We build show and service robots and sell them through dealers to event companies, theatres and trade fairs. Customers now ask for a humanoid on a wheeled base that dances among people and hands things over.

1. About 100 a year. It is a premium product: movement and finish come before cost, but cost isn't free.
2. Standing height 1.5 to 1.9 m. Footprint at most 600 x 800 mm. With its arms down it passes an 800 mm doorway.
3. Mass 80 kg.
4. Each hand holds 5 kg with the arm stretched out level.
5. Reach at least 650 mm from shoulder to fingertip. It takes props up to 75 mm thick from anywhere between 500 mm and 1.6 m above the floor.
6. It can sink, bow and turn its body. Its arms move as freely as a person's, and go from hanging to overhead within a second.
7. It travels at 0.9 m/s in any direction without turning first, on flat indoor floors, and stops from full speed within 1 m.
8. Four hours on a charge at an average of 300 W. The supply is 48 V, to suit our dealers' chargers.
9. It senses people all round. A button and a radio stop both halt it, with motor power off within 2 s. If power fails, it neither sinks nor drops what it holds.
10. Where the body or limbs close on themselves, 25 mm stays free for fingers (ISO 13854).
11. Customers dress it in costumes, so nothing outside may snag.
12. Dealers reach the battery and electronics with hand tools, without taking the body off the base.

We assemble in house and have milling, turning, sheet metal and welding. Our suppliers cast, mould, print, form plastics, cut gears, paint, and assemble circuit boards and cables.

---

**What the dance asks of the base and body**

Two needs fix the layout: moving off in any direction without turning first, and working from 500 mm to 1.6 m while able to bow.

Two driven wheels with castors can't go sideways. Steered wheels can, but must swivel first and need four more motors. I take four bought mecanum wheels of 152 mm. At 1,130 degrees a second they run 19.7 rad/s x 0.076 m = 1.5 m/s forward. On the diagonal, forward and sideways speeds add up at the wheel, which leaves 1.5 / 1.41 = 1.06 m/s.

To raise the body, a telescopic column is the obvious choice. Between chassis and hip it would have about 390 mm when down and 870 when up. That takes three nested stages, and bowing would still need a joint. A folding leg does both: ankle, knee and hip on parallel axes, with a shank of 380 mm and a thigh of 330. A waist above turns the chest.

Upright, the height is 250 + 380 + 330 + 737 = 1,697 mm. With the ankle at 50 degrees, the knee at -140 and the hip at 90, the chest is upright and the shoulders are at 954 mm. A prop 500 mm high and 80 mm beyond the knee is then 454 mm down and 495 forward, so 672 mm away. With the ankle at 80 the shoulders would be hardly lower, but two loaded hands would bring the balance within about 70 mm of the front wheels. The arm is 300 + 260 + 200 = 760 mm long to the fingertips, and 735 to the middle of the pads when they hold a 60 mm prop.

**Leg and waist drives**

With both hands loaded and the leg leaning far out, I estimate 305 N m at the knee; the base would tip before the ankle bore as much. All three leg joints share one drive: a frameless motor of 2.4 N m on a hollow 160 to 1 strain wave reducer. At 72% efficiency that is 2.4 x 160 x 0.72 = 276 N m rated, and the reducer allows 484 at peak. So a far lean is for moments, not for standing. The waist is a smaller copy, rated 64 N m with a peak of 113, against an estimated 75 in the same lean. The reducers' own crossed roller bearings carry the next link. Spring-applied brakes sit on the motor shafts: 4 N m x 160 is 640 at a leg joint, above the peak.

The shank and thigh frames are milled from 7075. Each is a beam with two deep flanges, cranked from the output of one drive to the seat of the next. Castings would need patterns and still need every reducer seat machined; at 100 a year, milling wins.

**Arms that stay slim**

The 5 kg gives 49 N x 0.735 m = 36 N m at the shoulder. The arm itself adds about 17, so 53. A drive like the waist's could do that directly, but it is 95 mm across and about 100 long, and the upper arm is 94 mm wide. Instead, a bought 68 mm actuator of 30 N m lies beside the joint and pulls it by steel ropes, from a 38 mm spool to a 79 mm pulley: 30 x 79 / 38 x 0.97 = 60.5 N m. The rope pull is 30 / 0.019 = 1.58 kN, on four falls that break at 9.6 kN together. At the actuator's peak of 56 N m it is 2.95 kN, still a factor of 3.3.

Ropes stretch, so an absolute encoder at each rope joint reads the joint itself. They also slacken. Each shoulder and elbow spool is therefore split: its halves are turned against each other, then clamped on a diamond-coated shim. These spools are turned from 42CrMo4, the pulleys from 7075.

The elbow works the same way and gives 29.5 N m against about 25. Seven axes let the elbow swing while the hand stays put. The two roll axes use hollow actuators of 30 and 10 N m, against about 25 and 9.

The wrist needs 49 x 0.175 = 8.6 N m, plus 0.5 for the hand. A thin prop sits 10 mm further out and asks 9.6 in all. Yaw is direct, with 10 N m. Pitch has its motor 100 mm up the forearm and a rope stage of 39 to 30, which gives 12.6. A 2 to 1 stage would need a 60 mm pulley in a forearm end 55 mm deep.

Each gripper has two parallelograms geared together, so the pads stay parallel. They open 2 x (50 x sin 60 + 0.2) = 87 mm. The pads press with 29 N rated and 73 N at peak. At a friction of 0.6 that holds 35 or 87 N, so a smooth 5 kg prop needs the peak squeeze, which the servo's brake then keeps.

**Skin and chassis**

The chassis is S355 sheet, 4 mm thick, laser cut, bent and welded to two box rails. There is no suspension; four wings of the plate spring a little. The base covers are large and open below, so they are formed from ABS with 3 degrees of draft and then routed. The other covers are printed in PA12 and painted, mostly with walls of 2 to 2.5 mm, because moulds for so many shapes don't pay at this volume. The shank's shells are longer than the printer and come in two lengths.

Two lidars stand diagonally, front left and rear right, so that the leg doesn't blind both on the same side. At 0.9 m/s on the diagonal the wheels' nine rollers pass at 9 x 2.67 = 24 Hz, so their stands are 4 mm steel.

**Power and wires through moving joints**

A 29 Ah pack sits at the rear, where it also balances a forward bow. One trunk climbs through the hollow leg drives to the chest and is tied down at each leg driver, so that twist never reaches a plug. Its fuse is 20 A, so the controller must ration power when everything moves at once. In the arms' roll axes the wires lie loose in an acetal liner, tied about 100 mm apart. At 175 degrees that is 1,750 degrees a metre, close to what I expect them to bear; their life needs a test.

Either stop makes the controller ramp every axis down and close the brakes. After 1.5 s two switches in series cut motor power, whatever the controller does.

**Building and servicing it**

The base is built first, then its covers. The leg follows drive by drive, with the trunk threaded at each joint, and the waist drive comes on with the hip yoke. Then come chest, neck and head, the rest of the leg's covers, the arms and the last covers. For service, the corner panels come off first. The rear base cover then lifts off the battery and power board on slack leads, and the front one slides off forward with its lidar.

**Check against the brief**

- Volume and cost: the processes suit 100 a year; not costed.
- Height, footprint, doorway: met. 1,697 mm; about 539 x 681 over panels and stop button; about 600 wide with arms hanging.
- Mass: missed. My tally is about 88 kg, of which the three leg reducers take 13. Lighter leg drives would be too weak; does the buyer accept about 90?
- 5 kg held level: met within rated torque at every arm axis but the yaw, where a thin prop leaves only 4%, less the cuff's drag; to be tested. A prop whose weight lies beyond the fingertips exceeds it; the buyer must say whether there are any. The grip on a smooth prop relies on the peak squeeze and the brake; to be tested. With the leg leaning far out, knee and waist exceed theirs, so the controller must end such a lean before they overheat.
- Reach and props: met, 760 and 87 mm. The low pick is within reach, and so is the high one, 180 mm above the upright shoulders. With both hands loaded, the base holds back about the front wheels with 43 kg x 260 mm, and all from the hip up with 33 x 211. The knee drive pulls forward with 6 x 119, the stretched arms with 2,550 kg mm and the props with 10 x 284. That leaves 12,000 kg mm on 98 kg, so the balance stays about 120 mm behind these wheels; to be tested.
- Dance: the axes are there, and 170 degrees at 350 a second takes 0.5 s plus ramps; to be tested. The fingertips then pass at 4.6 m/s, and a 5 kg prop pulls with 5 x 6.1² x 0.735 = 137 N on a grip of 87. The controller must therefore hold a loaded arm to 90 degrees a second, where weight and swing come to 49 + 5 x 1.57² x 0.735 = 58 N. Overhead then takes 170 / 90 = 1.9 s plus ramps, so with a load the second is missed; does the buyer accept that? Near people the arms must slow too, and the second counts as missed there: how far they must slow has to be worked out in contact trials. With the wrist bent fully back, yaw shrinks to about 15 degrees each way, and pitch stops at 60 where a person's wrist bends 70 to 80. That freedom is missed until gimbal and forearm get more room.
- Travel: met, 0.9 m/s in any direction, where the controller must hold the base; the wheels would give 1.06 in the worst one.
- Stopping: met from 0.9 m/s: at 0.13 g, 0.9² / (2 x 1.28) = 0.32 m, to be tested. The limit is there for a dying supply: the parking brakes slip at about 0.09 g, which from the wheels' 1.5 m/s would take about 1.3 m. With both hands loaded the robot weighs about 100 kg, and the brakes' 4 x 1.5 / 0.076 = 79 N stop it in 0.9² x 100 / (2 x 79) = 0.51 m, or 0.73 on the diagonal, where only two wheels brake; how fast and firmly they close is to be tested.
- Four hours: 48 x 29 / 300 = 4.6 h, if the average holds; to be tested. An aged pack must keep 86% of its charge for that. Whether the socket suits the dealers' 48 V chargers is to be asked.
- All-round sensing: to be tested.
- Stop circuit: set for 1.5 s; the spread of its delays is to be tested.
- Power failure: met for leg and waist, whose brakes hold 640 and 1 x 120 = 120 N m against the estimated 305 and 75. Arms and grippers have brakes too, whose hold on 5 kg is to be tested. The neck has no brakes, so the head may nod; its nod servo must get one.
- Finger gaps: behind the knee, a hollow shank and a notched thigh leave 25 mm as drawn, but nothing for print and paint, so the knee must stop about a degree short of 140. Missed at the hip, where the folded thigh nearly touches the belly, under the chin, which comes down to the neck at full nod, between the lowered shin and the front deck, in the crook of the elbow, in the armpit and at the wrist. Those need motion limits that always leave 25 mm; where that costs the low pick, the hanging arm or the bend of elbow or wrist, a soft gaiter must keep fingers out.
- Snagging: missed at the hands, where one lead loops outside the wrist and the camera's lead runs outside the palm. A stretch cuff that ends short of the jaws' cranks must cover the first, and a wider palm cover the second; the cuff's drag on the wrist is to be tested. Elsewhere the wiring is inside. The stop button's head stands 28 mm out over a thinner neck that can catch cloth, so it needs a smooth collar.
- Service access: met for the battery and power board. The chest's hub board lies between two plates, and the rear one must come off first; to be tested. So is access to the leg's driver boards, under the right shank shells and the pelvis shells.

**Open points**

- Not yet in the model that follows: the motion limits and gaiters for the finger gaps, the limits on speed and far leans, the nod's brake, the freer wrist, the button's collar, the cuff and the wider palm.
- Holding up its release: all of these, the arms' speed near people, the buyer's answers on mass, on props and on loaded arms, and the dealers' on their chargers.

design.py (build123d, millimetres) builds the pieces and their assembly, and ends with product, the parts list, where each made piece names the folder of its shop programs. Its other words: bodies: what moves as one, the first standing still; joins: how the copies of a body hold; joints: a tree, each at 0 in the pose drawn; loops: pins that close a linkage; couples: gears, screws, belts and cables; rolls: how it runs on the floor; order: each copy with the way it comes from, and how far; show: about six seconds of the product at work; along: threaded on before the wire is fixed; carries: the load of its use; yearly: how many are made in a year; spec: the ratings, loads, sizes and flows of such a product; drives: what moves each axis; tools: tool points with their payload; harnesses: wires and cables with their ends, holds and runs, cut to length; tolerances: datums, sizes and fits that matter, by piece. Part 1 of 6:

FILE: design.py
import math
from collections import defaultdict
from contextlib import contextmanager
from functools import cache, partial
from types import SimpleNamespace as Sizes

from build123d import *


# ---------------------------------------------------------------- skeleton
# In each link z runs along it, x to the robot's left and y to its back.
ANKLE_Y, ANKLE_Z = -60, 250
SHANK, THIGH = 380, 330
WAIST_Z = 122  # hip axis to the waist's output face
SHOULDER_X, SHOULDER_Z, SHOULDER_RISE = 210, 460, 20
UPPER_ARM, ELBOW_OFFSET, FOREARM, HAND = 300, 20, 260, 200
NOD_Y, NOD_Z = -16, 544
FINGER_LINK = 50

ANKLE, KNEE, HIP, WAIST, PAN, NOD = 50, -84, 32, -18, -3, 0
LEFT = Sizes(side="left", hand=1, flexion=38, abduction=12, roll=9, elbow=83, twist=-23, pitch=20, yaw=-30, jaws=55)
RIGHT = Sizes(side="right", hand=-1, flexion=25, abduction=17, roll=17, elbow=112, twist=17, pitch=9, yaw=37, jaws=52)
RANGES = dict(ankle=(0, 80), knee=(-140, 0), hip=(-20, 130), waist=(-90, 90), pan=(-90, 90), nod=(-30, 60), flexion=(-170, 170),
              abduction=(-10, 120), roll=(-175, 175), elbow=(0, 140), twist=(-140, 140), pitch=(-60, 60), yaw=(-80, 80), jaws=(0, 60))

WALL, ARM_WALL, SEAM = 2.5, 2, 0.5  # covers: walls and fixed seams
CLEAR = {2: 2.4, 2.5: 2.9, 3: 3.4, 4: 4.5, 5: 5.5, 6: 6.6, 8: 9, 10: 11}  # clearance holes
SINK = {2.5: 5.5, 3: 6.5, 4: 8, 5: 10, 6: 11, 8: 15, 10: 18}  # counterbores
PITCH = {2: 0.4, 2.5: 0.45, 3: 0.5, 4: 0.7, 5: 0.8, 6: 1, 8: 1.25, 10: 1.5}

# ---------------------------------------------------------------- skin
# Rows: along the link, from and to across it, from and to in depth, fullness (or that of the front and of the back; in SIDEWAYS, of the right and of the left).
BARREL, BARREL_X, TONGUE_X = 85, 85, 49  # the leg's joints: radius, half width, half width between the cheeks
ANKLE_R, HIP_R, PELVIS_R = 82, 79, 80
THIGH_ROWS = [(-85, -14, 85, -85, 85, 5.2), (58, -14, 85, -60, 60, 5.2), (105, -18, 80, -55, 20, 5.2), (145, -27, 70, -52, 34, 5), (202, -42, 51, -53, 53, 5),
              (244, -48, 49.5, -55, 66, 5.2), (284, -49, 49, -69, 75, 5.2), (408, -49, 49, -78, 78, 5.2)]
PELVIS_ROWS = [(-80, -87, 88, -80, 80, 5, 3), (58, -95, 95, -83, 95, 3.6, 3.3), (96, -91, 91, -80, 87, 3.2)]
BAND_ROWS = [(96.5, -90, 90, -79, 86, 3.2), (122, -87, 87, -76, 78, 2.6), (142, -78, 78, -72, 72, 2.2), (159.5, -69, 69, -69, 69, 2)]
CHEST_ROWS = [(161, -92, 92, -80, 76, 4, 2.6), (215, -97, 97, -87, 82, 4.2, 2.8), (300, -110, 110, -93, 92, 4, 3.2), (400, -120, 120, -98, 95, 3.8, 3.5),
              (440, -116, 116, -86, 90, 3.5), (475, -102, 102, -66, 78, 3), (502, -72, 72, -44, 60, 2.4)]
HEAD_ROWS = [(544, -22, 22, -80, -34, 2.1), (566, -43, 43, -84, 6, 2.2), (596, -61, 61, -85, 56, 2.4, 2.3), (630, -73, 73, -85, 82, 3, 2.4),
             (664, -77, 77, -85, 90, 3.6, 2.5), (700, -73, 73, -82, 84, 3.4, 2.5), (737, -57, 57, -75, 64, 3.2, 2.4)]
NECK_PROFILE = [(61, 468), (57, 490), (49, 514), (47, 535), (47, 592)]  # radius, height
DELTOID_R, SHOULDER_R, ELBOW_R, WRIST_R, BALL_R = 47, 46, 42, 27.5, 38
SHOULDER_ROWS = [(-120, -41, 41, -41, 41, 2), (-99, -42, 42, -42, 42, 2.1), (-92, -43.5, 43, -42, 43, 2.35, 2.2), (-68, -50, 49.5, -44, 45.5, 6.5, 3.6), (-36, -50.5, 50.5, -46, 46, 6.5, 4.4),
                 (46, -50.5, 50.5, -46, 46, 5)]
DELTOID_ROWS = [(-177, -45, 45, -45, 45, 2), (-130, -46, 46, -46, 46, 2.4), (-80, -47, 47, -47, 47, 3.4), (-44, -43.5, 43.5, -47, 47, 5), (47, -43.5, 43.5, -47, 47, 7.5)]
BICEPS_ROWS = [(-342, -43, 44, -62, 22, 2.5, 5.2), (-264, -44, 45, -53, 35, 2.9, 4.2), (-230, -45, 45, -44, 41, 3), (-178, -45, 45, -45, 45, 2)]
ELBOW_ROWS = [(-106.5, -38, 38, -18, 58, 2), (-70, -39, 39, -18, 58, 2.7), (-36, -40, 40, -22, 55, 2.8), (-8, -39, 39, -22, 47, 3), (14, -34, 34, -18, 38, 3)]
FOREARM_ROWS = [(-287.5, -42.5, 46, -27.5, 27.5, 5, 6.5), (-228, -42.5, 46, -33, 33, 3.4, 4.6), (-196, -42, 45, -37, 37, 3, 3.8), (-150, -42, 45, -38, 38, 3, 3.6),
                (-128, -41, 43, -38, 38, 2.6, 2.9), (-107.5, -39, 39, -38, 38, 2.2)]
WRIST_ROWS = [(-48, -26, 26, -30, 27, 3), (-12, -26, 26, -37, 27, 3.6), (12, -26, 26, -36, 27, 3.6), (36, -23, 23, -27, 22, 3)]
PALM_ROWS = [(42, -25, 25, -24, 22.5, 4), (56, -28, 28, -31, 23, 4.8), (76, -32, 32, -32, 23, 4.2), (92, -35, 35, -31, 23, 4.2), (106, -29.5, 29.5, -28, 23, 4), (122, -16, 16, -27, 21.5, 4)]
HEEL_ROWS = [(-24.5, -39, -13, -24.5, 24.5, 2.7), (26, -39, -13, -22, 22, 3), (56, -39, -10, -22, 22, 3.8), (74, -30, -4, -21, 21, 3), (92, -17, -2, -16, 16, 2.5)]

# ---------------------------------------------------------------- lofted bodies
ARC = 0.55  # handle of a curve that stands for a quarter circle


def body(rows, wall=0, start=None, end=None, at=Plane.XY, sideways=False):
    """A solid lofted along X through rows (x, y0, y1, z0, z1, n), in four patches from row to row. n: 2 an ellipse, 3 full, 6 nearly square.
    start, end: (depth, how) closes that end as a "dome", a "barrel" about y, "round" (its last section turned about y), or "flat" with an edge of that radius; None cuts it square.
    With wall: the room inside, which runs past a square end."""
    rows = [[*row[:6], row[-1]] for row in rows]
    for k, way, shut in ((0, 1, start), (-1, -1, end)):
        rows[k][0] += way * (shut[0] if shut else -bool(wall))
    rates = [[(v - u) / (b[0] - a[0]) for u, v in zip(a, b)] for a, b in zip(rows, rows[1:])]
    slopes = [rates[0], *([2 * p * q / (p + q) if p * q > 0 else 0 for p, q in zip(a, b)] for a, b in zip(rates, rates[1:])), rates[-1]]
    for k, shut in ((0, start), (-1, end)):
        if shut and shut[1] in ("barrel", "round"):
            slopes[k] = [1, 0, 0, 0, 0, 0, 0]
    for row, slope in zip(rows, slopes):
        for i, inward in ((1, 1), (2, -1), (3, 1), (4, -1)):
            row[i] += inward * wall * math.hypot(1, slope[i])

    def along(row, slope, run):
        return [v + s * run for v, s in zip(row, slope)]

    def cap(row, slope, way, depth, how):
        depth, wide, high = depth - wall, (row[2] - row[1]) / 2, (row[4] - row[3]) / 2
        tip = along(row, slope, way * depth)
        dy, dz = {"flat": (depth, depth), "dome": (0.6 * wide, 0.6 * high), "barrel": (0.12 * wide, 0.92 * high)}[how]
        inward = [0, dy, -dy, dz, -dz, 0, 0]
        return [row, along(row, slope, way * depth * ARC), along(tip, inward, 0.48), along(tip, inward, 1)]

    def quarters(x, y0, y1, z0, z1, first, second):
        y, z = (y0 + y1) / 2, (z0 + z1) / 2
        fulls = [(2 ** (-1 / n) - 0.5) / 0.375 for n in ((second, first, first, second) if sideways else (second, second, first, first))]
        sides = [Vector(x, *p) for p in ((y1, z), (y, z1), (y0, z), (y, z0), (y1, z))]
        corners = [Vector(x, *p) for p in ((y1, z1), (y0, z1), (y0, z0), (y1, z0))]
        return [[a, a + (c - a) * full, b + (c - b) * full, b] for a, c, b, full in zip(sides, corners, sides[1:], fulls)]

    def turned_end(row, way):
        middle = (row[3] + row[4]) / 2
        return [[[Vector(p.X + way * out * abs(p.Z - middle), p.Y, middle + up * (p.Z - middle)) for p in curve] for out, up in ((0, 1), (ARC, 1), (1, ARC), (1, 0))] for curve in quarters(*row)]

    spans = [[a, along(a, p, (b[0] - a[0]) / 3), along(b, q, (a[0] - b[0]) / 3), b] for a, b, p, q in zip(rows, rows[1:], slopes, slopes[1:])]
    patches, lids = [], []
    for k, way, shut in ((0, -1, start), (-1, 1, end)):
        if shut and shut[1] == "round":
            patches += turned_end(rows[k], way)
        else:
            spans += [cap(rows[k], slopes[k], way, *shut)] if shut else []
            lids.append(quarters(*(spans[-1][-1] if shut else rows[k])))
    patches += [patch for span in spans for patch in zip(*(quarters(*row) for row in span))]
    faces = [Face.make_bezier_surface([[at.from_local_coords(p) for p in curve] for curve in patch]) for patch in patches]
    faces += [Face(Wire([Edge.make_bezier(*map(at.from_local_coords, curve)) for curve in lid])) for lid in lids]
    return Solid(Shell(faces)).fix()


UPRIGHT = Plane(origin=(0, 0, 0), x_dir=(0, 0, 1), z_dir=(0, 1, 0))  # rows run along z
EDGEWISE = Plane(origin=(0, 0, 0), x_dir=(0, 0, 1), z_dir=(1, 0, 0))  # the same, with ends that are round about y
SKINS = dict(
    thigh=(THIGH_ROWS, (BARREL, "barrel"), (HIP_R - 1, "barrel")), pelvis=(PELVIS_ROWS, (PELVIS_R, "round"), None), band=(BAND_ROWS, None, None),
    chest=(CHEST_ROWS, (6, "flat"), (5, "flat")), head=(HEAD_ROWS, (6, "dome"), (14, "dome")), shoulder=(SHOULDER_ROWS, None, (SHOULDER_R, "round"), Plane.XY),
    deltoid=(DELTOID_ROWS, None, (DELTOID_R, "round"), EDGEWISE), biceps=(BICEPS_ROWS, (ELBOW_R, "round"), None), elbow=(ELBOW_ROWS, None, None),
    forearm=(FOREARM_ROWS, (WRIST_R, "round"), None), wrist=(WRIST_ROWS, (16, "dome"), (10, "dome")), palm=(PALM_ROWS, None, (4, "flat")),
    heel=(HEEL_ROWS, (-HEEL_ROWS[0][0], "round"), None, EDGEWISE))
SIDEWAYS = ("pelvis", "shoulder", "biceps", "forearm")


@cache
def skin(name, wall=0):
    """The outer body of a link, or with a wall the room inside it."""
    rows, start, end, at = (*SKINS[name], UPRIGHT)[:4]
    return body(rows, wall, start, end, at, name in SIDEWAYS)


AT_BASE = Location()
AT_SHANK = Pos(0, ANKLE_Y, ANKLE_Z) * Rot(ANKLE, 0, 0)
AT_THIGH = AT_SHANK * Pos(0, 0, SHANK) * Rot(KNEE, 0, 0)
AT_PELVIS = AT_THIGH * Pos(0, 0, THIGH) * Rot(HIP, 0, 0)
AT_CHEST = AT_PELVIS * Rot(0, 0, WAIST)
AT_NECK = AT_CHEST * Rot(0, 0, PAN)
AT_HEAD = AT_NECK * Pos(0, NOD_Y, NOD_Z) * Rot(NOD, 0, 0) * Pos(0, -NOD_Y, -NOD_Z)


def arm_links(pose):
    """Where each link of an arm lies. Both arms are alike: the right one is the left one turned half round, and turned back at its roll axis."""
    half = 0 if pose.hand > 0 else 180
    root = AT_CHEST * Rot(0, 0, half) * Pos(SHOULDER_X, 0, SHOULDER_Z) * Rot(0, -SHOULDER_RISE, 0)
    shoulder = root * Rot(-pose.hand * pose.flexion, 0, 0)
    deltoid = shoulder * Rot(0, SHOULDER_RISE - pose.abduction, 0)
    biceps = deltoid * Rot(0, 0, pose.roll + half)
    elbow = biceps * Pos(0, -ELBOW_OFFSET, -UPPER_ARM) * Rot(-pose.elbow, 0, 0)
    forearm = elbow * Pos(0, ELBOW_OFFSET, 0) * Rot(0, 0, pose.twist)
    wrist = forearm * Pos(0, 0, -FOREARM) * Rot(-pose.pitch, 0, 0)
    hand = wrist * Rot(0, pose.yaw + 180, 0)
    return Sizes(root=root, shoulder=shoulder, deltoid=deltoid, biceps=biceps, elbow=elbow, forearm=forearm, wrist=wrist, hand=hand)


# ---------------------------------------------------------------- features
# A feature runs along an axis from one level to another. Its spots are the two other coordinates: (y, z), (x, z) or (x, y).
CENTRE = [(0, 0)]
PLANES = {"x": (Plane.YZ, 1), "y": (Plane.XZ, -1), "z": (Plane.XY, 1)}
LEAD_IN, TIGHT, K5, SLIP = 0.5, 0.02, 0.01, 0.02  # chamfer; interference of a pin, and of a thin bearing on its journal; play of a dowel in the piece that comes off
BALL, BALL_PLAY = 2.5, 0.2  # in the small ball bearings
FAR = 700


def sin(degrees):
    return math.sin(math.radians(degrees))


def cos(degrees):
    return math.cos(math.radians(degrees))


def tan(degrees):
    return math.tan(math.radians(degrees))


def polar(radius, angle, centre=(0, 0)):
    return centre[0] + radius * cos(angle), centre[1] + radius * sin(angle)


def ring_of(circle, count, first=0, centre=(0, 0)):
    return [polar(circle / 2, first + 360 * k / count, centre) for k in range(count)]


def corners(u, v, centre=(0, 0)):
    return [(centre[0] + a * u, centre[1] + b * v) for a, b in ((1, 1), (-1, 1), (-1, -1), (1, -1))]


def point(axis, level, spot=(0, 0)):
    return {"x": (level, *spot), "y": (spot[0], level, spot[1]), "z": (*spot, level)}[axis]


def facing(axis, level, spot=(0, 0), way=1):
    """A place whose z points along the axis."""
    return Plane(point(axis, level, spot), x_dir=point(axis, 0, (1, 0)), z_dir=point(axis, math.copysign(1, way))).location


def rod(axis, d, start, end, spots=CENTRE, mode=Mode.ADD):
    with Locations(*[facing(axis, start, spot, end - start) for spot in spots]):
        Cylinder(d / 2, abs(end - start), align=(Align.CENTER, Align.CENTER, Align.MIN), mode=mode)


def drill(axis, d, start, end, spots=CENTRE):
    rod(axis, d, start, end, spots, Mode.SUBTRACT)


def tap(axis, size, start, end, spots=CENTRE):
    """A blind thread, with its core hole two pitches deeper."""
    drill(axis, size, start, end, spots)
    drill(axis, size - PITCH[size], start, end + math.copysign(2 * PITCH[size], end - start), spots)


def seat(axis, d, start, end, spots=CENTRE, lead=LEAD_IN):
    """A bore with a lead-in chamfer at its mouth."""
    drill(axis, d, start, end, spots)
    with Locations(*[facing(axis, start, spot, end - start) for spot in spots]):
        Cone(d / 2 + lead, d / 2, lead, align=(Align.CENTER, Align.CENTER, Align.MIN), mode=Mode.SUBTRACT)


def block(x0, x1, y0, y1, z0, z1, mode=Mode.ADD):
    with Locations(((x0 + x1) / 2, (y0 + y1) / 2, (z0 + z1) / 2)):
        Box(abs(x1 - x0), abs(y1 - y0), abs(z1 - z0), mode=mode)


def slab(axis, sketch, start, end, mode=Mode.ADD):
    plane, way = PLANES[axis]
    extrude(plane.offset(way * start) * sketch, amount=abs(end - start), dir=point(axis, math.copysign(1, end - start)), mode=mode)


def outline(*points):
    """A polygon; a third number rounds that corner."""
    turn = sum(a[0] * b[1] - a[1] * b[0] for a, b in zip(points, points[1:] + points[:1]))
    with BuildSketch() as sketch:
        Polygon(*[p[:2] for p in points][:: 1 if turn > 0 else -1], align=None)
        for p in points:
            if len(p) > 2:
                fillet(sketch.vertices().sort_by_distance((*p[:2], 0))[0], p[2])
    return sketch.sketch


def window(u0, u1, v0, v1, radius):
    return outline((u0, v0, radius), (u1, v0, radius), (u1, v1, radius), (u0, v1, radius))


def hull(*circles):
    """The outline drawn tight round circles (u, v, radius), which are listed anticlockwise."""
    normals = [math.degrees(math.atan2(b[1] - a[1], b[0] - a[0]) - math.acos((a[2] - b[2]) / math.dist(a[:2], b[:2]))) for a, b in zip(circles, circles[1:] + circles[:1])]
    with BuildSketch() as sketch:
        with BuildLine():
            for k, (a, b) in enumerate(zip(circles, circles[1:] + circles[:1])):
                if a[2]:
                    CenterArc(a[:2], a[2], normals[k - 1], (normals[k] - normals[k - 1]) % 360)
                Line(polar(a[2], normals[k], a), polar(b[2], normals[k], b))
        make_face()
    return sketch.sketch


def chamfered(profile):
    """(radius, z) points; a third number chamfers that corner."""
    points = []
    for before, p, after in zip(profile[-1:] + profile[:-1], profile, profile[1:] + profile[:1]):
        points += [tuple(p[i] + (q[i] - p[i]) * p[2] / math.dist(p[:2], q[:2]) for i in (0, 1)) for q in (before, after)] if len(p) > 2 else [p]
    return points


def turned(profile):
    revolve(Plane.XZ * outline(*chamfered(profile)), Axis.Z)


def make_ring(bore, outer, start, end, edge=0.3):
    with BuildPart() as ring:
        turned([(bore / 2, start, edge), (outer / 2, start, edge), (outer / 2, end, edge), (bore / 2, end, edge)])
    return ring.part


def make_ball_ring(bore, split, od, start, end, outer, edge=0.3):
    """A ring of a deep groove ball bearing; the row of balls is a bead on the inner one."""
    with BuildPart() as ring:
        add(make_ring(split + BALL_PLAY, od, start, end) if outer else make_ring(bore, split, start, end, edge))
        with Locations((0, 0, (start + end) / 2)):
            Torus(split / 2, (BALL + BALL_PLAY * outer) / 2, mode=Mode.SUBTRACT if outer else Mode.ADD)
    return ring.part


def make_pin(d, length):
    with BuildPart() as pin:
        turned([(0, 0), (d / 2, 0, 0.2), (d / 2, length, 0.2), (0, length)])
    return pin.part


def half_shell(outer, inner, axis, seam, side, level=0, spots=(), size=3, hidden=False):
    """The hollow half of a body on one side of a seam. Its bosses stand on the frame at level; the screws sit in wells, or come from behind if hidden."""
    boss = 8 if hidden else SINK[size] + 3.5
    with BuildPart() as room:
        add(inner)
        if spots:
            rod(axis, boss, level, side * FAR, spots, Mode.SUBTRACT)
    with BuildPart() as shell:
        add(outer)
        slab(axis, outline(*corners(2 * FAR, 2 * FAR)), seam + side * SEAM / 2, -side * FAR, Mode.SUBTRACT)
        add(room.part, mode=Mode.SUBTRACT)
        if spots and side * (seam - level) > 0:  # the bosses reach over the seam
            rod(axis, boss, level, seam + side, spots)
        if hidden:
            drill(axis, 2.3, level, level + side * 11, spots)
        elif spots:
            drill(axis, CLEAR[size], level, level + side * WELL, spots)
            drill(axis, SINK[size] + 0.5, level + side * WELL, side * FAR, spots)
    return shell.part


WELL = 3  # floor of a screw well

# ---------------------------------------------------------------- parts list and order of assembly
PIECES, SHAPES, PLACES, BODIES = {}, {}, defaultdict(list), defaultdict(list)
JOINS, JOINTS, COUPLES, LOOPS, DRIVES, TOOLS, HARNESSES = [], [], [], [], [], [], []
BENCHES = [[]]  # the order, and above it the groups that are being built aside
AL7075, AL6061, AL5052, STEEL = "aluminium 7075-T6", "aluminium 6061-T6", "aluminium 5052-H32", "mild steel S235"
WHITE, IVORY, GREY, BLACK, ANODISED = "#f4f2ee paint", "#dedad3 paint", "#55534f paint", "#1b1b1d paint", "anodised aluminium"
UP, DOWN, OUT, IN, BACK, FRONT = (0, 0, 1), (0, 0, -1), (1, 0, 0), (-1, 0, 0), (0, 1, 0), (0, -1, 0)


def made(material, finish=ANODISED):
    """Lists the piece that a make_ function builds."""

    def listed(function):
        folder = function.__name__.removeprefix("make_")
        name = folder.replace("_", " ").capitalize()
        PIECES[name], SHAPES[name] = {"folder": folder, "material": material, "finish": finish}, function
        return function

    return listed


def bought(name, shape, sold_as, material=None, finish=None, grams=None, **more):
    entry = {"bought": sold_as, "material": material, "finish": finish, "grams": grams, **more}
    PIECES[name], SHAPES[name] = {key: value for key, value in entry.items() if value}, shape


def tapped(axis, size, start, end, spots=CENTRE, male=False):
    return [{"male": male, "d": size, "pitch": PITCH[size], "from": point(axis, start, spot), "to": point(axis, end, spot)} for spot in spots]


def place(at, *p):
    return [round(v, 3) for v in (at * Pos(*(p or (0, 0, 0)))).position]


def heading(at, way):
    return [round(v, 6) for v in (at * Pos(*way)).position - at.position]


def copy_of(name, link, at):
    PLACES[name].append(at)
    BODIES[link].append(f"{name}-{len(PLACES[name])}")
    return BODIES[link][-1]


def step(copies, at, way, travel):
    BENCHES[-1].append({"put": list(copies), "from": heading(at, way), "travel": travel} if BENCHES[-1] else {"put": list(copies)})
    return copies


def put(name, link, at, way=UP, travel=60, **joins):
    """Fits one copy; joins are given as glue=copy, press=copy and so on."""
    (copy,) = step([copy_of(name, link, at)], at, way, travel)
    JOINS.extend([copy, other, how] for how, other in joins.items())
    return copy


def put_by(name, link, at, moves):
    """Fits one copy by several straight moves, listed from its place outward."""
    BENCHES[-1].append({"put": [copy_of(name, link, at)], "path": moves})
    return BODIES[link][-1]


def put_unit(parts, at, way=UP, travel=60, angle=0):
    """Fits a bought unit, given as {piece: link}, with its output turned by angle."""
    return step([copy_of(name, link, at * Rot(0, 0, angle * name.endswith("output"))) for name, link in parts.items()], at, way, travel)


@contextmanager
def aside(name, at, way, travel):
    BENCHES.append([])
    yield
    steps = BENCHES.pop()
    BENCHES[-1].append({"group": name, "steps": steps})
    step(["@" + name], at, way, travel)


def hinge(name, on, moves, at, axis=UP, limits=None, pose=0):
    JOINTS.append({"name": name, "type": "hinge", "on": on, "moves": moves, "at": place(at), "axis": heading(at, axis)})
    if limits:
        JOINTS[-1]["range"] = [limit - pose for limit in limits]


def drive(joint, by, unit, speed, brake=False, stage=1):
    """Rates a joint from its unit's rated and peak torque; a rope or gear stage after it loses 3%."""
    rated, peak = (torque if stage == 1 else round(0.97 * stage * torque, 1) for torque in unit.torque)
    DRIVES.append({"joint": joint, "by": list(by), "rated": rated, "peak": peak, "speed": speed, "brake": brake})


# ---------------------------------------------------------------- standard parts
SCREWS = {  # head diameter, head height, socket
    "Cap": ("ISO4762 M", {2: (3.8, 2, 1.5), 2.5: (4.5, 2.5, 2), 3: (5.5, 3, 2.5), 4: (7, 4, 3), 5: (8.5, 5, 4), 6: (10, 6, 5), 8: (13, 8, 6)}),
    "Button": ("ISO7380 M", {3: (5.7, 1.65, 2), 4: (7.6, 2.2, 2.5), 6: (10.5, 3.3, 4), 10: (17.5, 5.5, 6)}),
    "Tapping": ("TAPPING ", {2.9: (5.5, 2.4, 2)})}


def make_screw(kind, size, length):
    head, height, socket = SCREWS[kind][1][size]
    crown = [(head / 2, height)] if kind == "Cap" else [(head / 2, 0.3 * height), (0.3 * head, height)]
    with BuildPart() as screw:
        turned([(0, -length), (size / 2, -length), (size / 2, 0), (head / 2, 0), *crown, (0, height)])
        slab("z", outline(*ring_of(socket / cos(30), 6)), height, 0.45 * height, Mode.SUBTRACT)
    return screw.part


def screws(size, length, link, at, axis, level, spots, way=1, kind="Cap", well=2):
    """Drives screws whose heads bear at level, so deep in a well, and look along the axis (way = -1: against it). Machine screws get medium threadlocker."""
    sold_as = f"{SCREWS[kind][0]}{size}x{length}"
    name = f"{kind} screw {sold_as.split()[1]}"
    bought(name, partial(make_screw, kind, size, length), sold_as)
    return step([copy_of(name, link, at * facing(axis, level, spot, way)) for spot in spots], at, point(axis, way), length + well)


def make_standoff(size, length):
    flats, neck, relief = {3: 5.5, 4: 7}[size], size / 2 - 0.65 * PITCH[size], -1.5 * PITCH[size]
    with BuildPart() as standoff:
        turned([(0, -6), (size / 2, -6, 0.3), (size / 2, relief), (neck, relief), (neck, 0), (0.59 * flats, 0, 0.08 * flats), (0.59 * flats, length, 0.08 * flats), (0, length)])
        slab("z", outline(*ring_of(flats / cos(30), 6, 30)), -6, length, Mode.INTERSECT)
        drill("z", size, length, length - 2 * size)
    return standoff.part


def standoffs(length, link, at, spots, size=3):
    name = f"Standoff M{size}x{length}"
    bought(name, partial(make_standoff, size, length), f"male-female hexagon standoff M{size} x {length} + 6, brass", "brass", "brass", round(0.024 * size**2 * length, 1),
           threads=tapped("z", size, length, length - 2 * size) + tapped("z", size, -1.5 * PITCH[size], -6, male=True))
    return step([copy_of(name, link, at * Pos(*spot)) for spot in spots], at, UP, 10)


def dowels(d, length, link, at, axis, level, spots, way, *hosts):
    """Presses hardened dowels into their hosts, until their outer ends stand at level and look along the axis (way = -1: against it)."""
    name = f"Dowel {d}x{length}"
    bought(name, partial(make_pin, d, length), f"hardened dowel pin {d} x {length}, m6", "bearing steel", "ground steel")
    pins = step([copy_of(name, link, at * facing(axis, level, spot, -way)) for spot in spots], at, point(axis, way), length + 2)
    JOINS.extend([pin, host, "press"] for pin in pins for host in hosts)


CLIP_WALL, CLIP_REACH, SADDLE, SADDLE_FLOOR = 1.2, 10, 5.5, 1.5  # a clip's band, and from its screw to the cable; a tie saddle's height and floor
OPEN_CLIPS = {}


def make_clip(d):
    with BuildPart() as clip:
        rod("y", d + 2 * CLIP_WALL, -5, 5, [(0, d / 2 + CLIP_WALL)])
        block(0, CLIP_REACH + 4.5, -5, 5, 0, 2 * CLIP_WALL)
        drill("y", d, -5, 5, [(0, d / 2 + CLIP_WALL)])
        drill("z", 4.3, 0, 3, [(CLIP_REACH, 0)])
    return clip.part


def clip(d, link, at):
    """Gives the hold of a P-clip whose cable runs along y. The clip goes round its harness, and is screwed down, once that is laid."""
    bought(f"Cable clip {d}", partial(make_clip, d), f"nylon P-clip for {d} mm cable, M4", "PA6", "black plastic", 0.7)
    copy = copy_of(f"Cable clip {d}", link, at)
    OPEN_CLIPS[copy] = link, at
    return {"by": copy, "at": place(at, 0, 0, d / 2 + CLIP_WALL), "along": heading(at, BACK), "after": copy}


def close_clip(copy):
    link, at = OPEN_CLIPS.pop(copy)
    step([copy], at, UP, 15)
    screws(4, 8, link, at, "z", 2 * CLIP_WALL, [(CLIP_REACH, 0)], kind="Button")


def make_tie_saddle():
    with BuildPart() as mount:
        slab("z", window(-6.5, 6.5, -4, 4, 1.5), 0, SADDLE)
        block(-FAR, FAR, -1.5, 1.5, SADDLE - 2.2, SADDLE - 1, Mode.SUBTRACT)  # the tie's way
        drill("z", 6, SADDLE_FLOOR, SADDLE)
        drill("z", CLEAR[3], 0, SADDLE)
    return mount.part


def saddle(d, link, at):
    """Screws down a tie saddle whose bundle runs along y, and gives its hold."""
    bought("Tie saddle", make_tie_saddle, "nylon cable tie mount 13 x 8, for an M3 screw", "PA6", "black plastic", 0.4)
    copy = put("Tie saddle", link, at, UP, 8)
    screws(3, 6, link, at, "z", SADDLE_FLOOR, CENTRE, kind="Button", well=5)
    return {"tie": copy, "at": place(at, 0, 0, SADDLE + d / 2 + 0.2), "along": heading(at, BACK)}


def frame_at(origin, x, z):
    return Plane(origin, x_dir=x, z_dir=z).location


# ---------------------------------------------------------------- wiring
HEAVY_PLUG, LIGHT_PLUG, TWIN_PLUG = "Micro-Fit 2x4", "Nano-Fit 2x2", "Nano-Fit 2x4"
MOUTHS = {HEAVY_PLUG: (13.4, 7.4), LIGHT_PLUG: (6.5, 7), TWIN_PLUG: (11.5, 7)}
HIGH_CURRENT = 8.5  # amps of a contact in high-conductivity alloy on AWG18, in an arm's 8-way plug
TRUNK_FUSE = 20  # amps; in the trunk's full 16-way plugs a contact bears only 5
TRUNK_D, HEAVY_D, BUS_D = 8.5, 5, 3.5  # bundles
# Data runs on twisted pairs. CAN FD: one line up the leg to the neck, and one for the wheels, each terminated in the units at its two ends.
# Single-pair Ethernet, always from one port to one port: between the two computers, and from the vision computer down each arm, where every actuator's switch passes it on.
TRUNK_PINS = [*["VM"] * 5, "VAUX", "CAN_H", "ETH_P", *["GND"] * 6, "CAN_L", "ETH_N"]
TRUNK_AMPS = TRUNK_FUSE / TRUNK_PINS.count("VM")  # on each wire
TRUNK_OHMS = 48 / TRUNK_AMPS  # the load that draws them
SPUR_PINS = [None if "ETH" in net else net for net in TRUNK_PINS]  # from the hub board back to the waist drive
CONTROLLER_PINS = ["VAUX", "CAN_H", "CAN2_H", "ETH_P", "GND", "CAN_L", "CAN2_L", "ETH_N"]
COMPUTER_PINS = ["VPC", "ETHL_P", "ETH_P", "ETHR_P", "GND", "ETHL_N", "ETH_N", "ETHR_N"]
NECK_PINS, WRIST_PINS = ["VNECK", "CAN_H", "GND", "CAN_L"], ["VWRIST", "ETH_P", "GND", "ETH_N"]
TWIN_PINS = [(1, 2, 5, 6), (3, 4, 7, 8)]  # two light buses side by side in one plug
STOP_PINS, SAFETY_PINS = ["RUN1", "STOP1", "RUN2", "STOP2"], ["RUN1", "STOP1", "RUN2", "STOP2", "CHECK1", "CHECK2"]
SENSOR_PINS, LIDAR_PINS = ["+5V", "D+", "D-", "GND"], ["+12V", "TX_P", "TX_N", "RX_P", "RX_N", "GND"]  # a lidar speaks 100BASE-TX, on two pairs
PAIR_CABLE, USB_CABLE = ("2xAWG26 screened robot cable", 3.2), ("4xAWG28 screened robot cable", 3.5)  # kind, diameter; their pairs have 100 and 90 ohms
SENSOR_CABLE, ENCODER_CABLE = ("4xAWG28 screened cable", 2.8), ("4xAWG30 screened cable", 2.2)
LIDAR_CABLE, TRUNK_PAIR = ("6xAWG28 screened twisted pair cable", 3), ("2xAWG26 screened twisted pair PTFE robot cable", 2.8)
COLOURS = {"VAUX": "orange", "RX_P": "orange", "RX_N": "brown", "GND": "black", "D+": "green", "D-": "white", "_H": "yellow", "_L": "green", "_P": "white", "_N": "blue"}


def arm_pins(side=""):
    return [f"VARM{side}", f"VARM{side}", f"VWRIST{side}", f"ETH{side}_P", "GND", "GND", "GND", f"ETH{side}_N"]


def wheel_pins(wheel):
    return [f"V{wheel}", "CAN2_H", "GND", "CAN2_L"]


def wires(nets, gauge, amps, end="b", pins=range(1, 17), flex=False):
    """From the given pins to pin 1 onward: the supply in the given gauge, the signals in AWG26 or finer. A wrist rail carries 5 A at most.
    With flex they are fine-stranded and lie loose, but for the two data wires, which are twisted together."""
    return [[net, f"a.{start}", f"{end}.{pin}",
             f"AWG{gauge if net[0] in 'V+G' else max(26, gauge)} {COLOURS.get(net) or COLOURS.get(net[-2:], 'red')} {'PTFE flex' if flex or gauge <= 18 else 'silicone'}"
             + " twisted pair" * (flex and "_" in net),
             min(amps, 5) if "WRIST" in net else 2 if net == "VAUX" else amps if net[0] in "V+G" else 0.05] for pin, (start, net) in enumerate(zip(pins, nets), 1) if net]


def socket(copy, plug, at, mouth, out, row):
    return {"on": copy, "by": plug, "at": place(at, *mouth), "out": heading(at, out), "row": heading(at, row), "keyed": "by label"}


def harness(name, ends, runs, leads, holds=None, cover=None):
    """Lays a harness after the last step so far. Runs list ends, holds and guiding points; the free lengths stand in CUT."""
    lengths, laid = iter(CUT.get(name, ())), []
    for run in runs:
        via = []
        for stop in run[:-1]:
            via += [stop, next(lengths, 0)] if isinstance(stop, str) else [stop]
        sleeve = (cover or {}).get(run[0] + run[-1])
        laid.append({"via": via + run[-1:], "cover": sleeve} if sleeve else via + run[-1:])
    HARNESSES.append({"name": name, "after": BENCHES[-1][-1]["put"][0], "ends": ends, "holds": holds or {}, "runs": laid, "wires": leads})
    for hold in (holds or {}).values():
        if hold.get("by") in OPEN_CLIPS:
            close_clip(hold["by"])


def jacketed(kind, d, nets=None):
    """The last harness' wires, or those of some nets, are the cores of a sheathed cable to each of its far ends."""
    last = HARNESSES[-1]
    inside = [wire for wire in last["wires"] if not nets or wire[0] in nets]
    ends = {end: [[net, start[2:], to[2:], size.split()[1], amps] for net, start, to, size, amps in inside if to[0] == end] for end in "bc"}
    last["wires"] = [wire for wire in last["wires"] if wire not in inside]
    last["cables"] = last.get("cables", []) + [{"kind": kind, "d": d, "from": "a", "to": end, "cores": cores} for end, cores in ends.items() if cores]


def cable_pairs(cable=PAIR_CABLE):
    """Each data pair of the last harness is a cable of its own."""
    nets = [wire[0] for wire in HARNESSES[-1]["wires"] if "_" in wire[0]]
    for pair in dict.fromkeys(net[:-1] for net in nets):
        jacketed(*cable, [net for net in nets if net[:-1] == pair])


def lead(name, start, end, leads, *way, cover=None, pairs=PAIR_CABLE):
    """A harness from plug to plug, by way of holds and guiding points. Its data pairs are screened, or twisted without a screen where a joint bends them tightly."""
    holds = {f"h{k}": stop for k, stop in enumerate(way) if isinstance(stop, dict)}
    if leads[0][0].startswith("VARM"):
        start["amps"] = end["amps"] = HIGH_CURRENT
    harness(name, {"a": start, "b": end}, [["a", *(f"h{k}" if isinstance(stop, dict) else stop for k, stop in enumerate(way)), "b"]], leads, holds, {"ab": cover})
    if pairs and cover != "twisted":
        cable_pairs(pairs)


CUT = {  # free lengths from plug to hold to plug
    "Battery lead": [135], "Controller lead": [150], "Safety lead": [145, 61], "Resistor lead": [70, 150], "Left wheel harness": [120, 60, 100, 145, 150],
    "Right wheel harness": [160, 60, 100, 145, 150], "Front lidar lead": [115, 105], "Rear lidar lead": [295, 105, 100], "Right sonar lead": [135, 115, 125, 200],
    "Left sonar lead": [95, 120, 200], "Stop lead": [150, 75, 150], "Charge lead": [180], "Power button lead": [160], "Ankle trunk": [130, 125, 60],
    "Ankle motor lead": [60], "Ankle brake lead": [41], "Knee trunk": [17.5, 215, 115, 100, 120], "Knee motor lead": [60], "Knee brake lead": [41],
    "Hip trunk": [17.5, 230, 175, 115], "Waist motor lead": [77], "Waist brake lead": [52], "Hip motor lead": [60], "Hip brake lead": [41],
    "Waist trunk": [17, 205, 285, 44], "Waist spur": [145], "Left flexion encoder lead": [80], "Left arm bus": [60], "Right flexion encoder lead": [80],
    "Right arm bus": [60], "Pan bus": [115, 55], "Computer lead": [95], "Chest camera lead": [50, 180], "Nod bus": [40, 50, 35], "Head camera harness": [340, 65, 105],
    "Left abduction encoder lead": [70], "Left shoulder bus": [257, 125], "Left roll bus": [39], "Left elbow bus": [18, 100, 41], "Left elbow encoder lead": [60],
    "Left twist bus": [115, 60], "Left pitch bus": [49, 94, 65], "Left pitch encoder lead": [82], "Left hand harness": [122, 55, 292], "Left hand camera lead": [112],
    "Right abduction encoder lead": [70], "Right shoulder bus": [257, 125], "Right roll bus": [39], "Right elbow bus": [18, 100, 41], "Right elbow encoder lead": [60],
    "Right twist bus": [115, 60], "Right pitch bus": [49, 94, 65], "Right pitch encoder lead": [82], "Right hand harness": [122, 55, 292], "Right hand camera lead": [112]}


# ---------------------------------------------------------------- bought actuators
# The mounting face lies on z = 0 and the output looks up. Two sockets chain the bus; a third takes a joint encoder.
# A rating is that of the frameless motor that the case has room for, times the ratio, times an efficiency of 0.85 (the gripper's: 0.7).
# The wrist's pitch and yaw carry the full 5 kg, held level, within their rated torque.
WEB, FLANGE_Z, CAP, CAP_FLAT = 4, 6, 9, 9
LARGE = Sizes(name="Shoulder actuator", d=68, length=56, cap=34, pilot=36, flange=32, mounts=ring_of(58, 4, 45), mount=4, bolts=ring_of(24, 4), bolt=5, dowels=ring_of(24, 2, 135), dowel=(4 + SLIP, 5.5), grams=820,
              torque=(30, 56), plugs=(HEAVY_PLUG, HEAVY_PLUG),
              sold_as="brushless planetary actuator 68 x 56, 48 V 400 W, motor 0.72 N m, 50 to 1, 30 / 56 N m, crossed roller output of 10.6 kN, with driver, two-port Ethernet switch, encoder and brake")
WHEEL_DRIVE = Sizes(**{**vars(LARGE), "name": "Wheel actuator", "length": 42, "bolts": ring_of(24, 6), "bolt": 4, "dowels": [], "grams": 620, "torque": (5, 15), "plugs": (LIGHT_PLUG, LIGHT_PLUG),
                       "sold_as": "brushless planetary actuator 68 x 42, 48 V 150 W, motor 0.37 N m, 16 to 1, 5 / 15 N m, crossed roller output, with CAN FD driver, encoder and a parking brake that slips at 1.5 N m"})
MEDIUM = Sizes(**{**vars(LARGE), "name": "Elbow actuator", "d": 56, "length": 54, "mounts": ring_of(49, 4, 45), "mount": 3, "grams": 505, "torque": (17.5, 35), "plugs": (LIGHT_PLUG, HEAVY_PLUG),
                  "sold_as": "brushless planetary actuator 56 x 54, 48 V 280 W, motor 0.46 N m, 45 to 1, 17.5 / 35 N m, crossed roller output of 6 kN, with driver, two-port Ethernet switch, encoder and brake"})
SMALL = Sizes(name="Wrist actuator", d=44, length=54, cap=32, pilot=28, flange=26, mounts=ring_of(38, 4, 45), mount=3, bolts=ring_of(17, 4, 45), bolt=3, dowels=ring_of(17, 2), dowel=(3 + SLIP, 4.5), grams=345,
              torque=(10, 20), plugs=(TWIN_PLUG, LIGHT_PLUG),
              sold_as="brushless planetary actuator 44 x 54, 48 V 120 W, motor 0.15 N m, 80 to 1, 10 / 20 N m, crossed roller output of 3.1 kN, with driver, three-port Ethernet switch, encoders and brake")
NOD_DRIVE = Sizes(**{**vars(SMALL), "name": "Nod servo", "length": 34, "dowels": [], "grams": 180, "torque": (1.5, 4), "plugs": (LIGHT_PLUG, LIGHT_PLUG),
                     "sold_as": "brushless servo 44 x 34, 48 V 30 W, 36 to 1, 1.5 / 4 N m, with CAN FD driver and encoder"})
JAW_DRIVE = Sizes(name="Gripper servo", d=34, length=28, cap=26, pilot=16, flange=14, mounts=ring_of(26, 4, 45), mount=2, bolts=ring_of(8, 3), bolt=2, dowels=ring_of(8, 3, 60), dowel=(2, 4.5), grams=105,
                  torque=(1.8, 4.5), plugs=(LIGHT_PLUG, LIGHT_PLUG), sold_as="brushless servo 34 x 28, 48 V 10 W, motor 0.013 N m, 200 to 1, 1.8 / 4.5 N m, with driver, two-port Ethernet switch, encoder and brake")
# Hollow ones are held by their rear face, which lies on z = 0 with both sockets.
HOLLOW_Z, REAR_PILOT = 4, 22
ROLL_DRIVE = Sizes(name="Roll actuator", d=80, length=40, bore=16, flange=60, mounts=corners(24, 24), mount=4, bolts=corners(24, 8), bolt=5, grams=740, torque=(30, 60),
                   plug=HEAVY_PLUG, sockets=[(-8, -30), (8, -30)],
                   sold_as="hollow brushless planetary actuator 80 x 40, 48 V 250 W, motor 0.72 N m, 50 to 1, 30 / 60 N m, crossed roller output, with driver, two-port Ethernet switch, encoders and brake")
TWIST_DRIVE = Sizes(name="Twist actuator", d=66, length=34, bore=16, flange=40, mounts=corners(21, 7.5), mount=3, bolts=corners(11, 11), bolt=4, grams=400, torque=(10, 20),
                    plug=LIGHT_PLUG, sockets=[(-7, -20), (7, -20)],
                    sold_as="hollow brushless planetary actuator 66 x 34, 48 V 100 W, motor 0.24 N m, 50 to 1, 10 / 20 N m, crossed roller output, with driver, two-port Ethernet switch, encoders and brake")
PAN_DRIVE = Sizes(**{**vars(TWIST_DRIVE), "name": "Pan servo", "d": 54, "grams": 240, "torque": (1.5, 4),
                     "sold_as": "hollow brushless servo 54 x 34, 48 V 30 W, 36 to 1, 1.5 / 4 N m, with CAN FD driver and encoder"})


def make_actuator_case(unit):
    rear = -unit.length
    with BuildPart() as case:
        rod("z", unit.cap, rear, rear + CAP)
        block(-CAP_FLAT, CAP_FLAT, -FAR, FAR, rear, 0, Mode.INTERSECT)  # driver cap
        turned([(0, rear + CAP), (unit.d / 2, rear + CAP, 1.5), (unit.d / 2, 0, LEAD_IN), (unit.pilot / 2 - 0.01, 0), (unit.pilot / 2 - 0.01, 2, 0.3), (0, 2)])
        drill("z", unit.flange + 0.6, 2, -4.3)
        drill("z", unit.mount, 0, -2.5 * unit.mount, unit.mounts)
        for side, y, wide, high in ((-1, -5, *MOUTHS[unit.plugs[0]]), (-1, 6, 6.6, 4.6), (1, 0, *MOUTHS[unit.plugs[1]])):
            block(side * CAP_FLAT, side * (CAP_FLAT - 6.2), y - wide / 2, y + wide / 2, rear + (CAP - high) / 2, rear + (CAP + high) / 2, Mode.SUBTRACT)
    return case.part


def make_actuator_output(unit):
    with BuildPart() as output:
        turned([(0, -4), (unit.flange / 2 - 0.01, -4), (unit.flange / 2 - 0.01, FLANGE_Z, LEAD_IN), (0, FLANGE_Z)])
        drill("z", round(unit.flange / 3), FLANGE_Z, FLANGE_Z - 2)
        drill("z", unit.bolt, FLANGE_Z, FLANGE_Z - 8, unit.bolts)
        if unit.dowels:
            d, depth = unit.dowel
            drill("z", d, FLANGE_Z, FLANGE_Z - depth, unit.dowels)
    return output.part


def make_hollow_case(unit):
    wide, high = MOUTHS[unit.plug]
    with BuildPart() as case:
        turned([(unit.bore / 2, -2, 1), (REAR_PILOT / 2 - 0.01, -2, LEAD_IN), (REAR_PILOT / 2 - 0.01, 0), (unit.d / 2, 0, LEAD_IN), (unit.d / 2, unit.length, 1), (unit.bore / 2, unit.length)])
        drill("z", unit.flange + 0.6, unit.length, unit.length - 8.3)
        drill("z", unit.mount, 0, 8, unit.mounts)
        for x, y in unit.sockets:
            block(x - wide / 2, x + wide / 2, y - high / 2, y + high / 2, 0, 6.2, Mode.SUBTRACT)
    return case.part


def make_hollow_output(unit):
    face = unit.length + HOLLOW_Z
    with BuildPart() as output:
        turned([(unit.bore / 2, face - 12), (unit.flange / 2 - 0.01, face - 12), (unit.flange / 2 - 0.01, face, LEAD_IN), (unit.bore / 2, face, 1)])
        drill("z", unit.bolt, face, face - 9, unit.bolts)
    return output.part


def actuator(unit, at, on, moves, angle=0):
    """Fits an actuator to the back of its web; gives its two copies and its sockets."""
    bought(f"{unit.name} case", partial(make_actuator_case, unit), unit.sold_as, "aluminium", "black anodised aluminium", unit.grams - round(0.05 * unit.flange**2),
           threads=tapped("z", unit.mount, 0, -2.5 * unit.mount, unit.mounts))
    bought(f"{unit.name} output", partial(make_actuator_output, unit), unit.sold_as, "alloy steel", "bright steel", round(0.05 * unit.flange**2),
           threads=tapped("z", unit.bolt, FLANGE_Z, FLANGE_Z - 8, unit.bolts))
    case, output = put_unit({f"{unit.name} case": on, f"{unit.name} output": moves}, at, DOWN, 40, angle)
    if unit.mount == 2:
        screws(2, 6, on, at, "z", 2, unit.mounts)
    else:
        screws(unit.mount, 10, on, at, "z", WEB, unit.mounts, kind="Button")
    z = CAP / 2 - unit.length
    return Sizes(by=(case, output), z=z, near=socket(case, unit.plugs[0], at, (-CAP_FLAT, -5, z), IN, BACK), far=socket(case, unit.plugs[1], at, (CAP_FLAT, 0, z), OUT, BACK),
                 encoder=socket(case, "JST GH 4", at, (-CAP_FLAT, 6, z), IN, BACK))


FOOT, BORE_BUSH = 6, 5  # plate that a hollow actuator stands on; length of the cable bush in the pan servo's bore
LINER_BORE, LINER_END, LINER_GRIP, LINER_WAIST = 12, 51.5, ROLL_DRIVE.bore + 0.06, ROLL_DRIVE.bore - 0.4
LINER_PROFILE = [(LINER_BORE / 2, -3.5, 1.2), (10, -3.5), (10, -2), (LINER_GRIP / 2, -2), (LINER_GRIP / 2, 10), (LINER_WAIST / 2, 11), (LINER_WAIST / 2, LINER_END, 0.3), (LINER_BORE / 2, LINER_END, 1)]


@made("acetal (POM)", "white plastic")
def make_bore_liner():
    """Pressed into the case of a roll or twist actuator. It runs on freely through the output and the next link, so that the wires touch no metal and no turning seam."""
    with BuildPart() as liner:
        turned(LINER_PROFILE)
    return liner.part


def hollow_actuator(unit, at, on, moves, angle, foot=FOOT):
    """Fits a hollow actuator; gives its copies, its sockets and the way of the lead that goes on through its bore."""
    face = unit.length + HOLLOW_Z
    bought(f"{unit.name} case", partial(make_hollow_case, unit), unit.sold_as, "aluminium", "black anodised aluminium", round(0.75 * unit.grams),
           threads=tapped("z", unit.mount, 0, 8, unit.mounts))
    bought(f"{unit.name} output", partial(make_hollow_output, unit), unit.sold_as, "alloy steel", "bright steel", round(0.25 * unit.grams),
           threads=tapped("z", unit.bolt, face, face - 9, unit.bolts))
    parts = {f"{unit.name} case": on, f"{unit.name} output": moves}
    if unit is PAN_DRIVE:
        case, output = put_unit(parts, at, UP, 40, angle)
    else:
        with aside(f"{moves} actuator", at, UP, 40):
            case, output = put_unit(parts, at, UP, 40, angle)
            put("Bore liner", on, at, DOWN, press=case)
    screws(unit.mount, 12, on, at, "z", -foot, unit.mounts, -1, "Button" if unit is TWIST_DRIVE else "Cap")
    inlet, outlet = (socket(case, unit.plug, at, (*spot, 0), DOWN, OUT) for spot in unit.sockets)
    return Sizes(by=(case, output), inlet=inlet, outlet=outlet, mouth=at * Rot(180, 0, 0), bend=place(at, 3, unit.sockets[1][1] / 2, -17), through=[place(at, 0, 0, z) for z in (0, LINER_END)])


def make_bore_bush(holes):
    with BuildPart() as bush:
        turned([(0, -BORE_BUSH), *((TWIST_DRIVE.bore / 2 - 0.025, z, 0.5) for z in (-BORE_BUSH, 0)), (0, 0)])
        for d, y in holes:
            drill("z", d, -BORE_BUSH, 0, [(0, y)])
    return bush.part

def bore_bush(link, at, host, *holes):
    """Grips the nod's bus in a mouth of the pan servo's bore, so that the twist stays off the edge and the crimps. Holes: diameter and offset, the gripping one first."""
    bores = " and ".join(str(d) for d, _ in holes)
    bought(f"Bore bush {bores}", partial(make_bore_bush, holes), f"slit rubber gland insert {TWIST_DRIVE.bore} x {BORE_BUSH}, bore {bores}", "rubber", "black rubber", 1)
    return {"by": put(f"Bore bush {bores}", link, at, UP, 8, glue=host), "at": place(at, 0, holes[0][1], -BORE_BUSH / 2), "along": heading(at, UP)}


# ---------------------------------------------------------------- drives of the leg and the waist
# The reducer's flange seats on z = 0 and its output looks up; motor, brake, encoder rings and driver board follow below.
SEAT_PLATE, OUTPUT_PILOT, BRAKE_LENGTH, BOARD_POSTS = 12, 3, 12, 22
DRIVER_D, DRIVER_BORE, DRIVER_FLAT, BOARD = 100, 28, 13, 1.6  # the flat in the bore keys the steady bush
DRIVER_HOLES = [polar(43, angle) for angle in (45, 135, 270)]
TRUNK_IN_X, TRUNK_OUT_Y = 41, -39.5
HOUSING_FLANGE, SHELL_HOLE = 8, polar(68, 165)  # at the knee, the shank's shell is screwed to the flange
BRAKE_LEAD = 235  # angle at which the brake's lead leaves


def drive_sizes(**given):
    unit = Sizes(**given)
    unit.input_z = unit.face + 1 - unit.length
    unit.stack_top = unit.input_z - 0.5
    unit.stack_end = unit.stack_top - unit.stack
    unit.floor = unit.stack_end - unit.overhang - 2
    unit.back = unit.floor - 8.5
    unit.board = unit.back - BOARD_POSTS
    unit.lead_z = unit.stack_end - 4.5
    unit.brake_holes = ring_of(unit.brake - 7, 3, 90)
    return unit


# Rated torque is the motor's, times the ratio, times an efficiency of 0.72, within the reducer's limit of mean torque; the peak is the reducer's.
LEG = drive_sizes(name="Leg", ratio=160, torque=(276, 484),
                  flange=147, thick=11, holes=ring_of(132, 12), screw=5, screw_length=30, body=115, depth=32.5, face=25, length=65.5, bore=36, shaft=44,
                  output=97, bolts=ring_of(72, 12), bolt=5, input=54, input_bolts=ring_of(45, 6), input_bolt=4, stator=100, stack=15, overhang=6, gap=75, rotor=62, rim=2.5,
                  journal=30, disc_seat=28, shoulder=33, bearing=42, tube=25, tube_bore=22, brake=76, case=108, grams=(3060, 900, 400, 509, 177, 330, 45),
                  reducer="strain wave reducer, high-torque hollow unit 32, 160 to 1, 281 N m mean, bore 36", motor="frameless torque motor 100 x 15, bore 62, 48 V 13 A, 2.4 N m, 2400 rpm",
                  stops="slim spring-applied brake 4 N m, 24 V 12 W, bore 30, 76 x 12")
SPINE = drive_sizes(name="Waist", ratio=120, torque=(64, 113),
                    flange=95, thick=8, holes=ring_of(84, 12), screw=3, screw_length=25, body=74, depth=25.5, face=19, length=51.5, bore=21, shaft=26,
                    output=62, bolts=ring_of(46, 8), bolt=4, input=34, input_bolts=ring_of(27.5, 6), input_bolt=3, stator=70, stack=10, overhang=5, gap=51, rotor=40, rim=2,
                    journal=20, disc_seat=18.5, shoulder=21.8, bearing=32, tube=16, tube_bore=14, brake=56, case=94, grams=(938, 276, 122, 190, 70, 170, 22),
                    reducer="strain wave reducer, high-torque hollow unit 20, 120 to 1, 64 N m mean, bore 21", motor="frameless torque motor 70 x 10, bore 40, 48 V 6 A, 0.75 N m, 3000 rpm",
                    stops="slim spring-applied brake 1 N m, 24 V 8 W, bore 20, 56 x 12")
BRAKE_FLAT, RELIEF = 0.6, 0.04  # depth of the flat that turns the brake disc; behind the bearing's seat the shaft is thinner by the relief
# The encoder discs have two fine multipole tracks each, whose field dies away within a pole's width: diameters, and the gap to the board, of which the sensors take 1.
OUTPUT_DISC, ROTOR_DISC, DISC_GAP = 45, (50, 65), 1.4
# Each disc is pushed home against a turned shoulder, which keeps it square. Between them lies a laminated shim, 0.1 to 1.3 thick: it is peeled to suit the shoulder's depth
# under the board's three posts, as gauged on each drive, and so sets the gap within 0.05. The backs of the two discs, from the board; the shim; the tube's collar.
OUTPUT_DISC_BACK, ROTOR_DISC_BACK, GAP_SHIM, COLLAR = 4.6, 12.5, 0.7, (2.5, 1.2)
SHAFT_END, TUBE_TOP = 8.2, 7  # the rotor shaft's end, from the board; how far the cable tube reaches into the next link
STEADY, STEADY_STOCK, STEADY_PLAY = 7.4, 0.3, 0.08  # how far a leg's steady bush reaches from the board into the cable tube, whose bore is turned so much wider there; running play
STEADY_FLANGE, STEADY_PILOT = 0.9, BOARD + 0.8
BRIDGE_POSTS, BRIDGE_PLATE, BRIDGE_BAR_Y, BRIDGE_HOLES = 10, 3.5, -18, [(x, -y) for x, y in DRIVER_HOLES[:2]]
TRUNK_TIE = Pos(0, -7.8, 5.4) * Rot(72, 0, 0)  # on a driver board: where the trunk is tied, on its way from the plug into the bore


def make_reducer_housing(unit):
    top = unit.face - OUTPUT_PILOT - 1
    with BuildPart() as case:
        turned([(unit.shaft / 2 + 0.45, -unit.depth), (unit.body / 2 - 0.01, -unit.depth, 0.8), (unit.body / 2 - 0.01, 0), (unit.flange / 2, 0), (unit.flange / 2, unit.thick),
                (unit.body / 2, unit.thick), (unit.body / 2, top, 0.8), (unit.output / 2 + 0.45, top), (unit.output / 2 + 0.45, 2), (unit.shaft / 2 + 0.45, 2)])
        drill("z", unit.screw + 0.5, 0, unit.thick, unit.holes)
    return case.part


def make_reducer_output(unit):
    with BuildPart() as disc:
        add(make_ring(unit.shaft + 0.9, unit.output - 0.02, 2.3, unit.face, LEAD_IN))
        drill("z", unit.bolt, unit.face, unit.face - 8, unit.bolts)
    return disc.part


def make_reducer_input(unit):
    with BuildPart() as shaft:
        turned([(unit.bore / 2, unit.input_z), (unit.input / 2 - 0.01, unit.input_z, 0.3), (unit.input / 2 - 0.01, -unit.depth - 0.4), (unit.shaft / 2, -unit.depth - 0.4),
                (unit.shaft / 2, unit.face + 1, LEAD_IN), (unit.bore / 2, unit.face + 1)])
        drill("z", unit.input_bolt, unit.input_z, unit.input_z + 5, unit.input_bolts)
    return shaft.part


def make_stator(unit):
    with BuildPart() as stator:
        add(make_ring(unit.gap, unit.stator, unit.stack_end, unit.stack_top))
        add(make_ring(unit.gap + 2, unit.stator - 2 * unit.rim - 2, unit.stack_end - unit.overhang, unit.stack_top + unit.overhang, 2))  # potted windings
    return stator.part


def make_brake_body(unit):
    with BuildPart() as brake:
        add(make_ring(unit.journal + 2, unit.brake, unit.back - BRAKE_LENGTH, unit.back))
        drill("z", unit.brake - 13, unit.back - 1.3, unit.back - 5.7)
        drill("z", CLEAR[3], unit.back, unit.back - BRAKE_LENGTH, unit.brake_holes)
        drill("z", 6, unit.back + 2 - BRAKE_LENGTH, unit.back - BRAKE_LENGTH, unit.brake_holes)
    return brake.part


def make_brake_disc(unit):
    with BuildPart() as disc:
        add(make_ring(unit.journal + 0.02, unit.brake - 15, unit.back - 5.5, unit.back - 1.5))
        block(unit.journal / 2 - BRAKE_FLAT + 0.03, unit.journal / 2 + 1, -6, 6, unit.back - 5.5, unit.back - 1.5)
    return disc.part


def make_rotor_ring(unit):
    (inner, outer), bore, hub = (d / 2 for d in ROTOR_DISC), unit.disc_seat / 2, unit.journal / 2 + 0.6
    with BuildPart() as ring:
        turned([(r, unit.board + z) for r, z in ((bore, ROTOR_DISC_BACK), (hub, ROTOR_DISC_BACK), (hub, 9.2), (outer, 9.2), (outer, DISC_GAP), (inner, DISC_GAP), (inner, 7.5), (bore, 7.5))])
    return ring.part
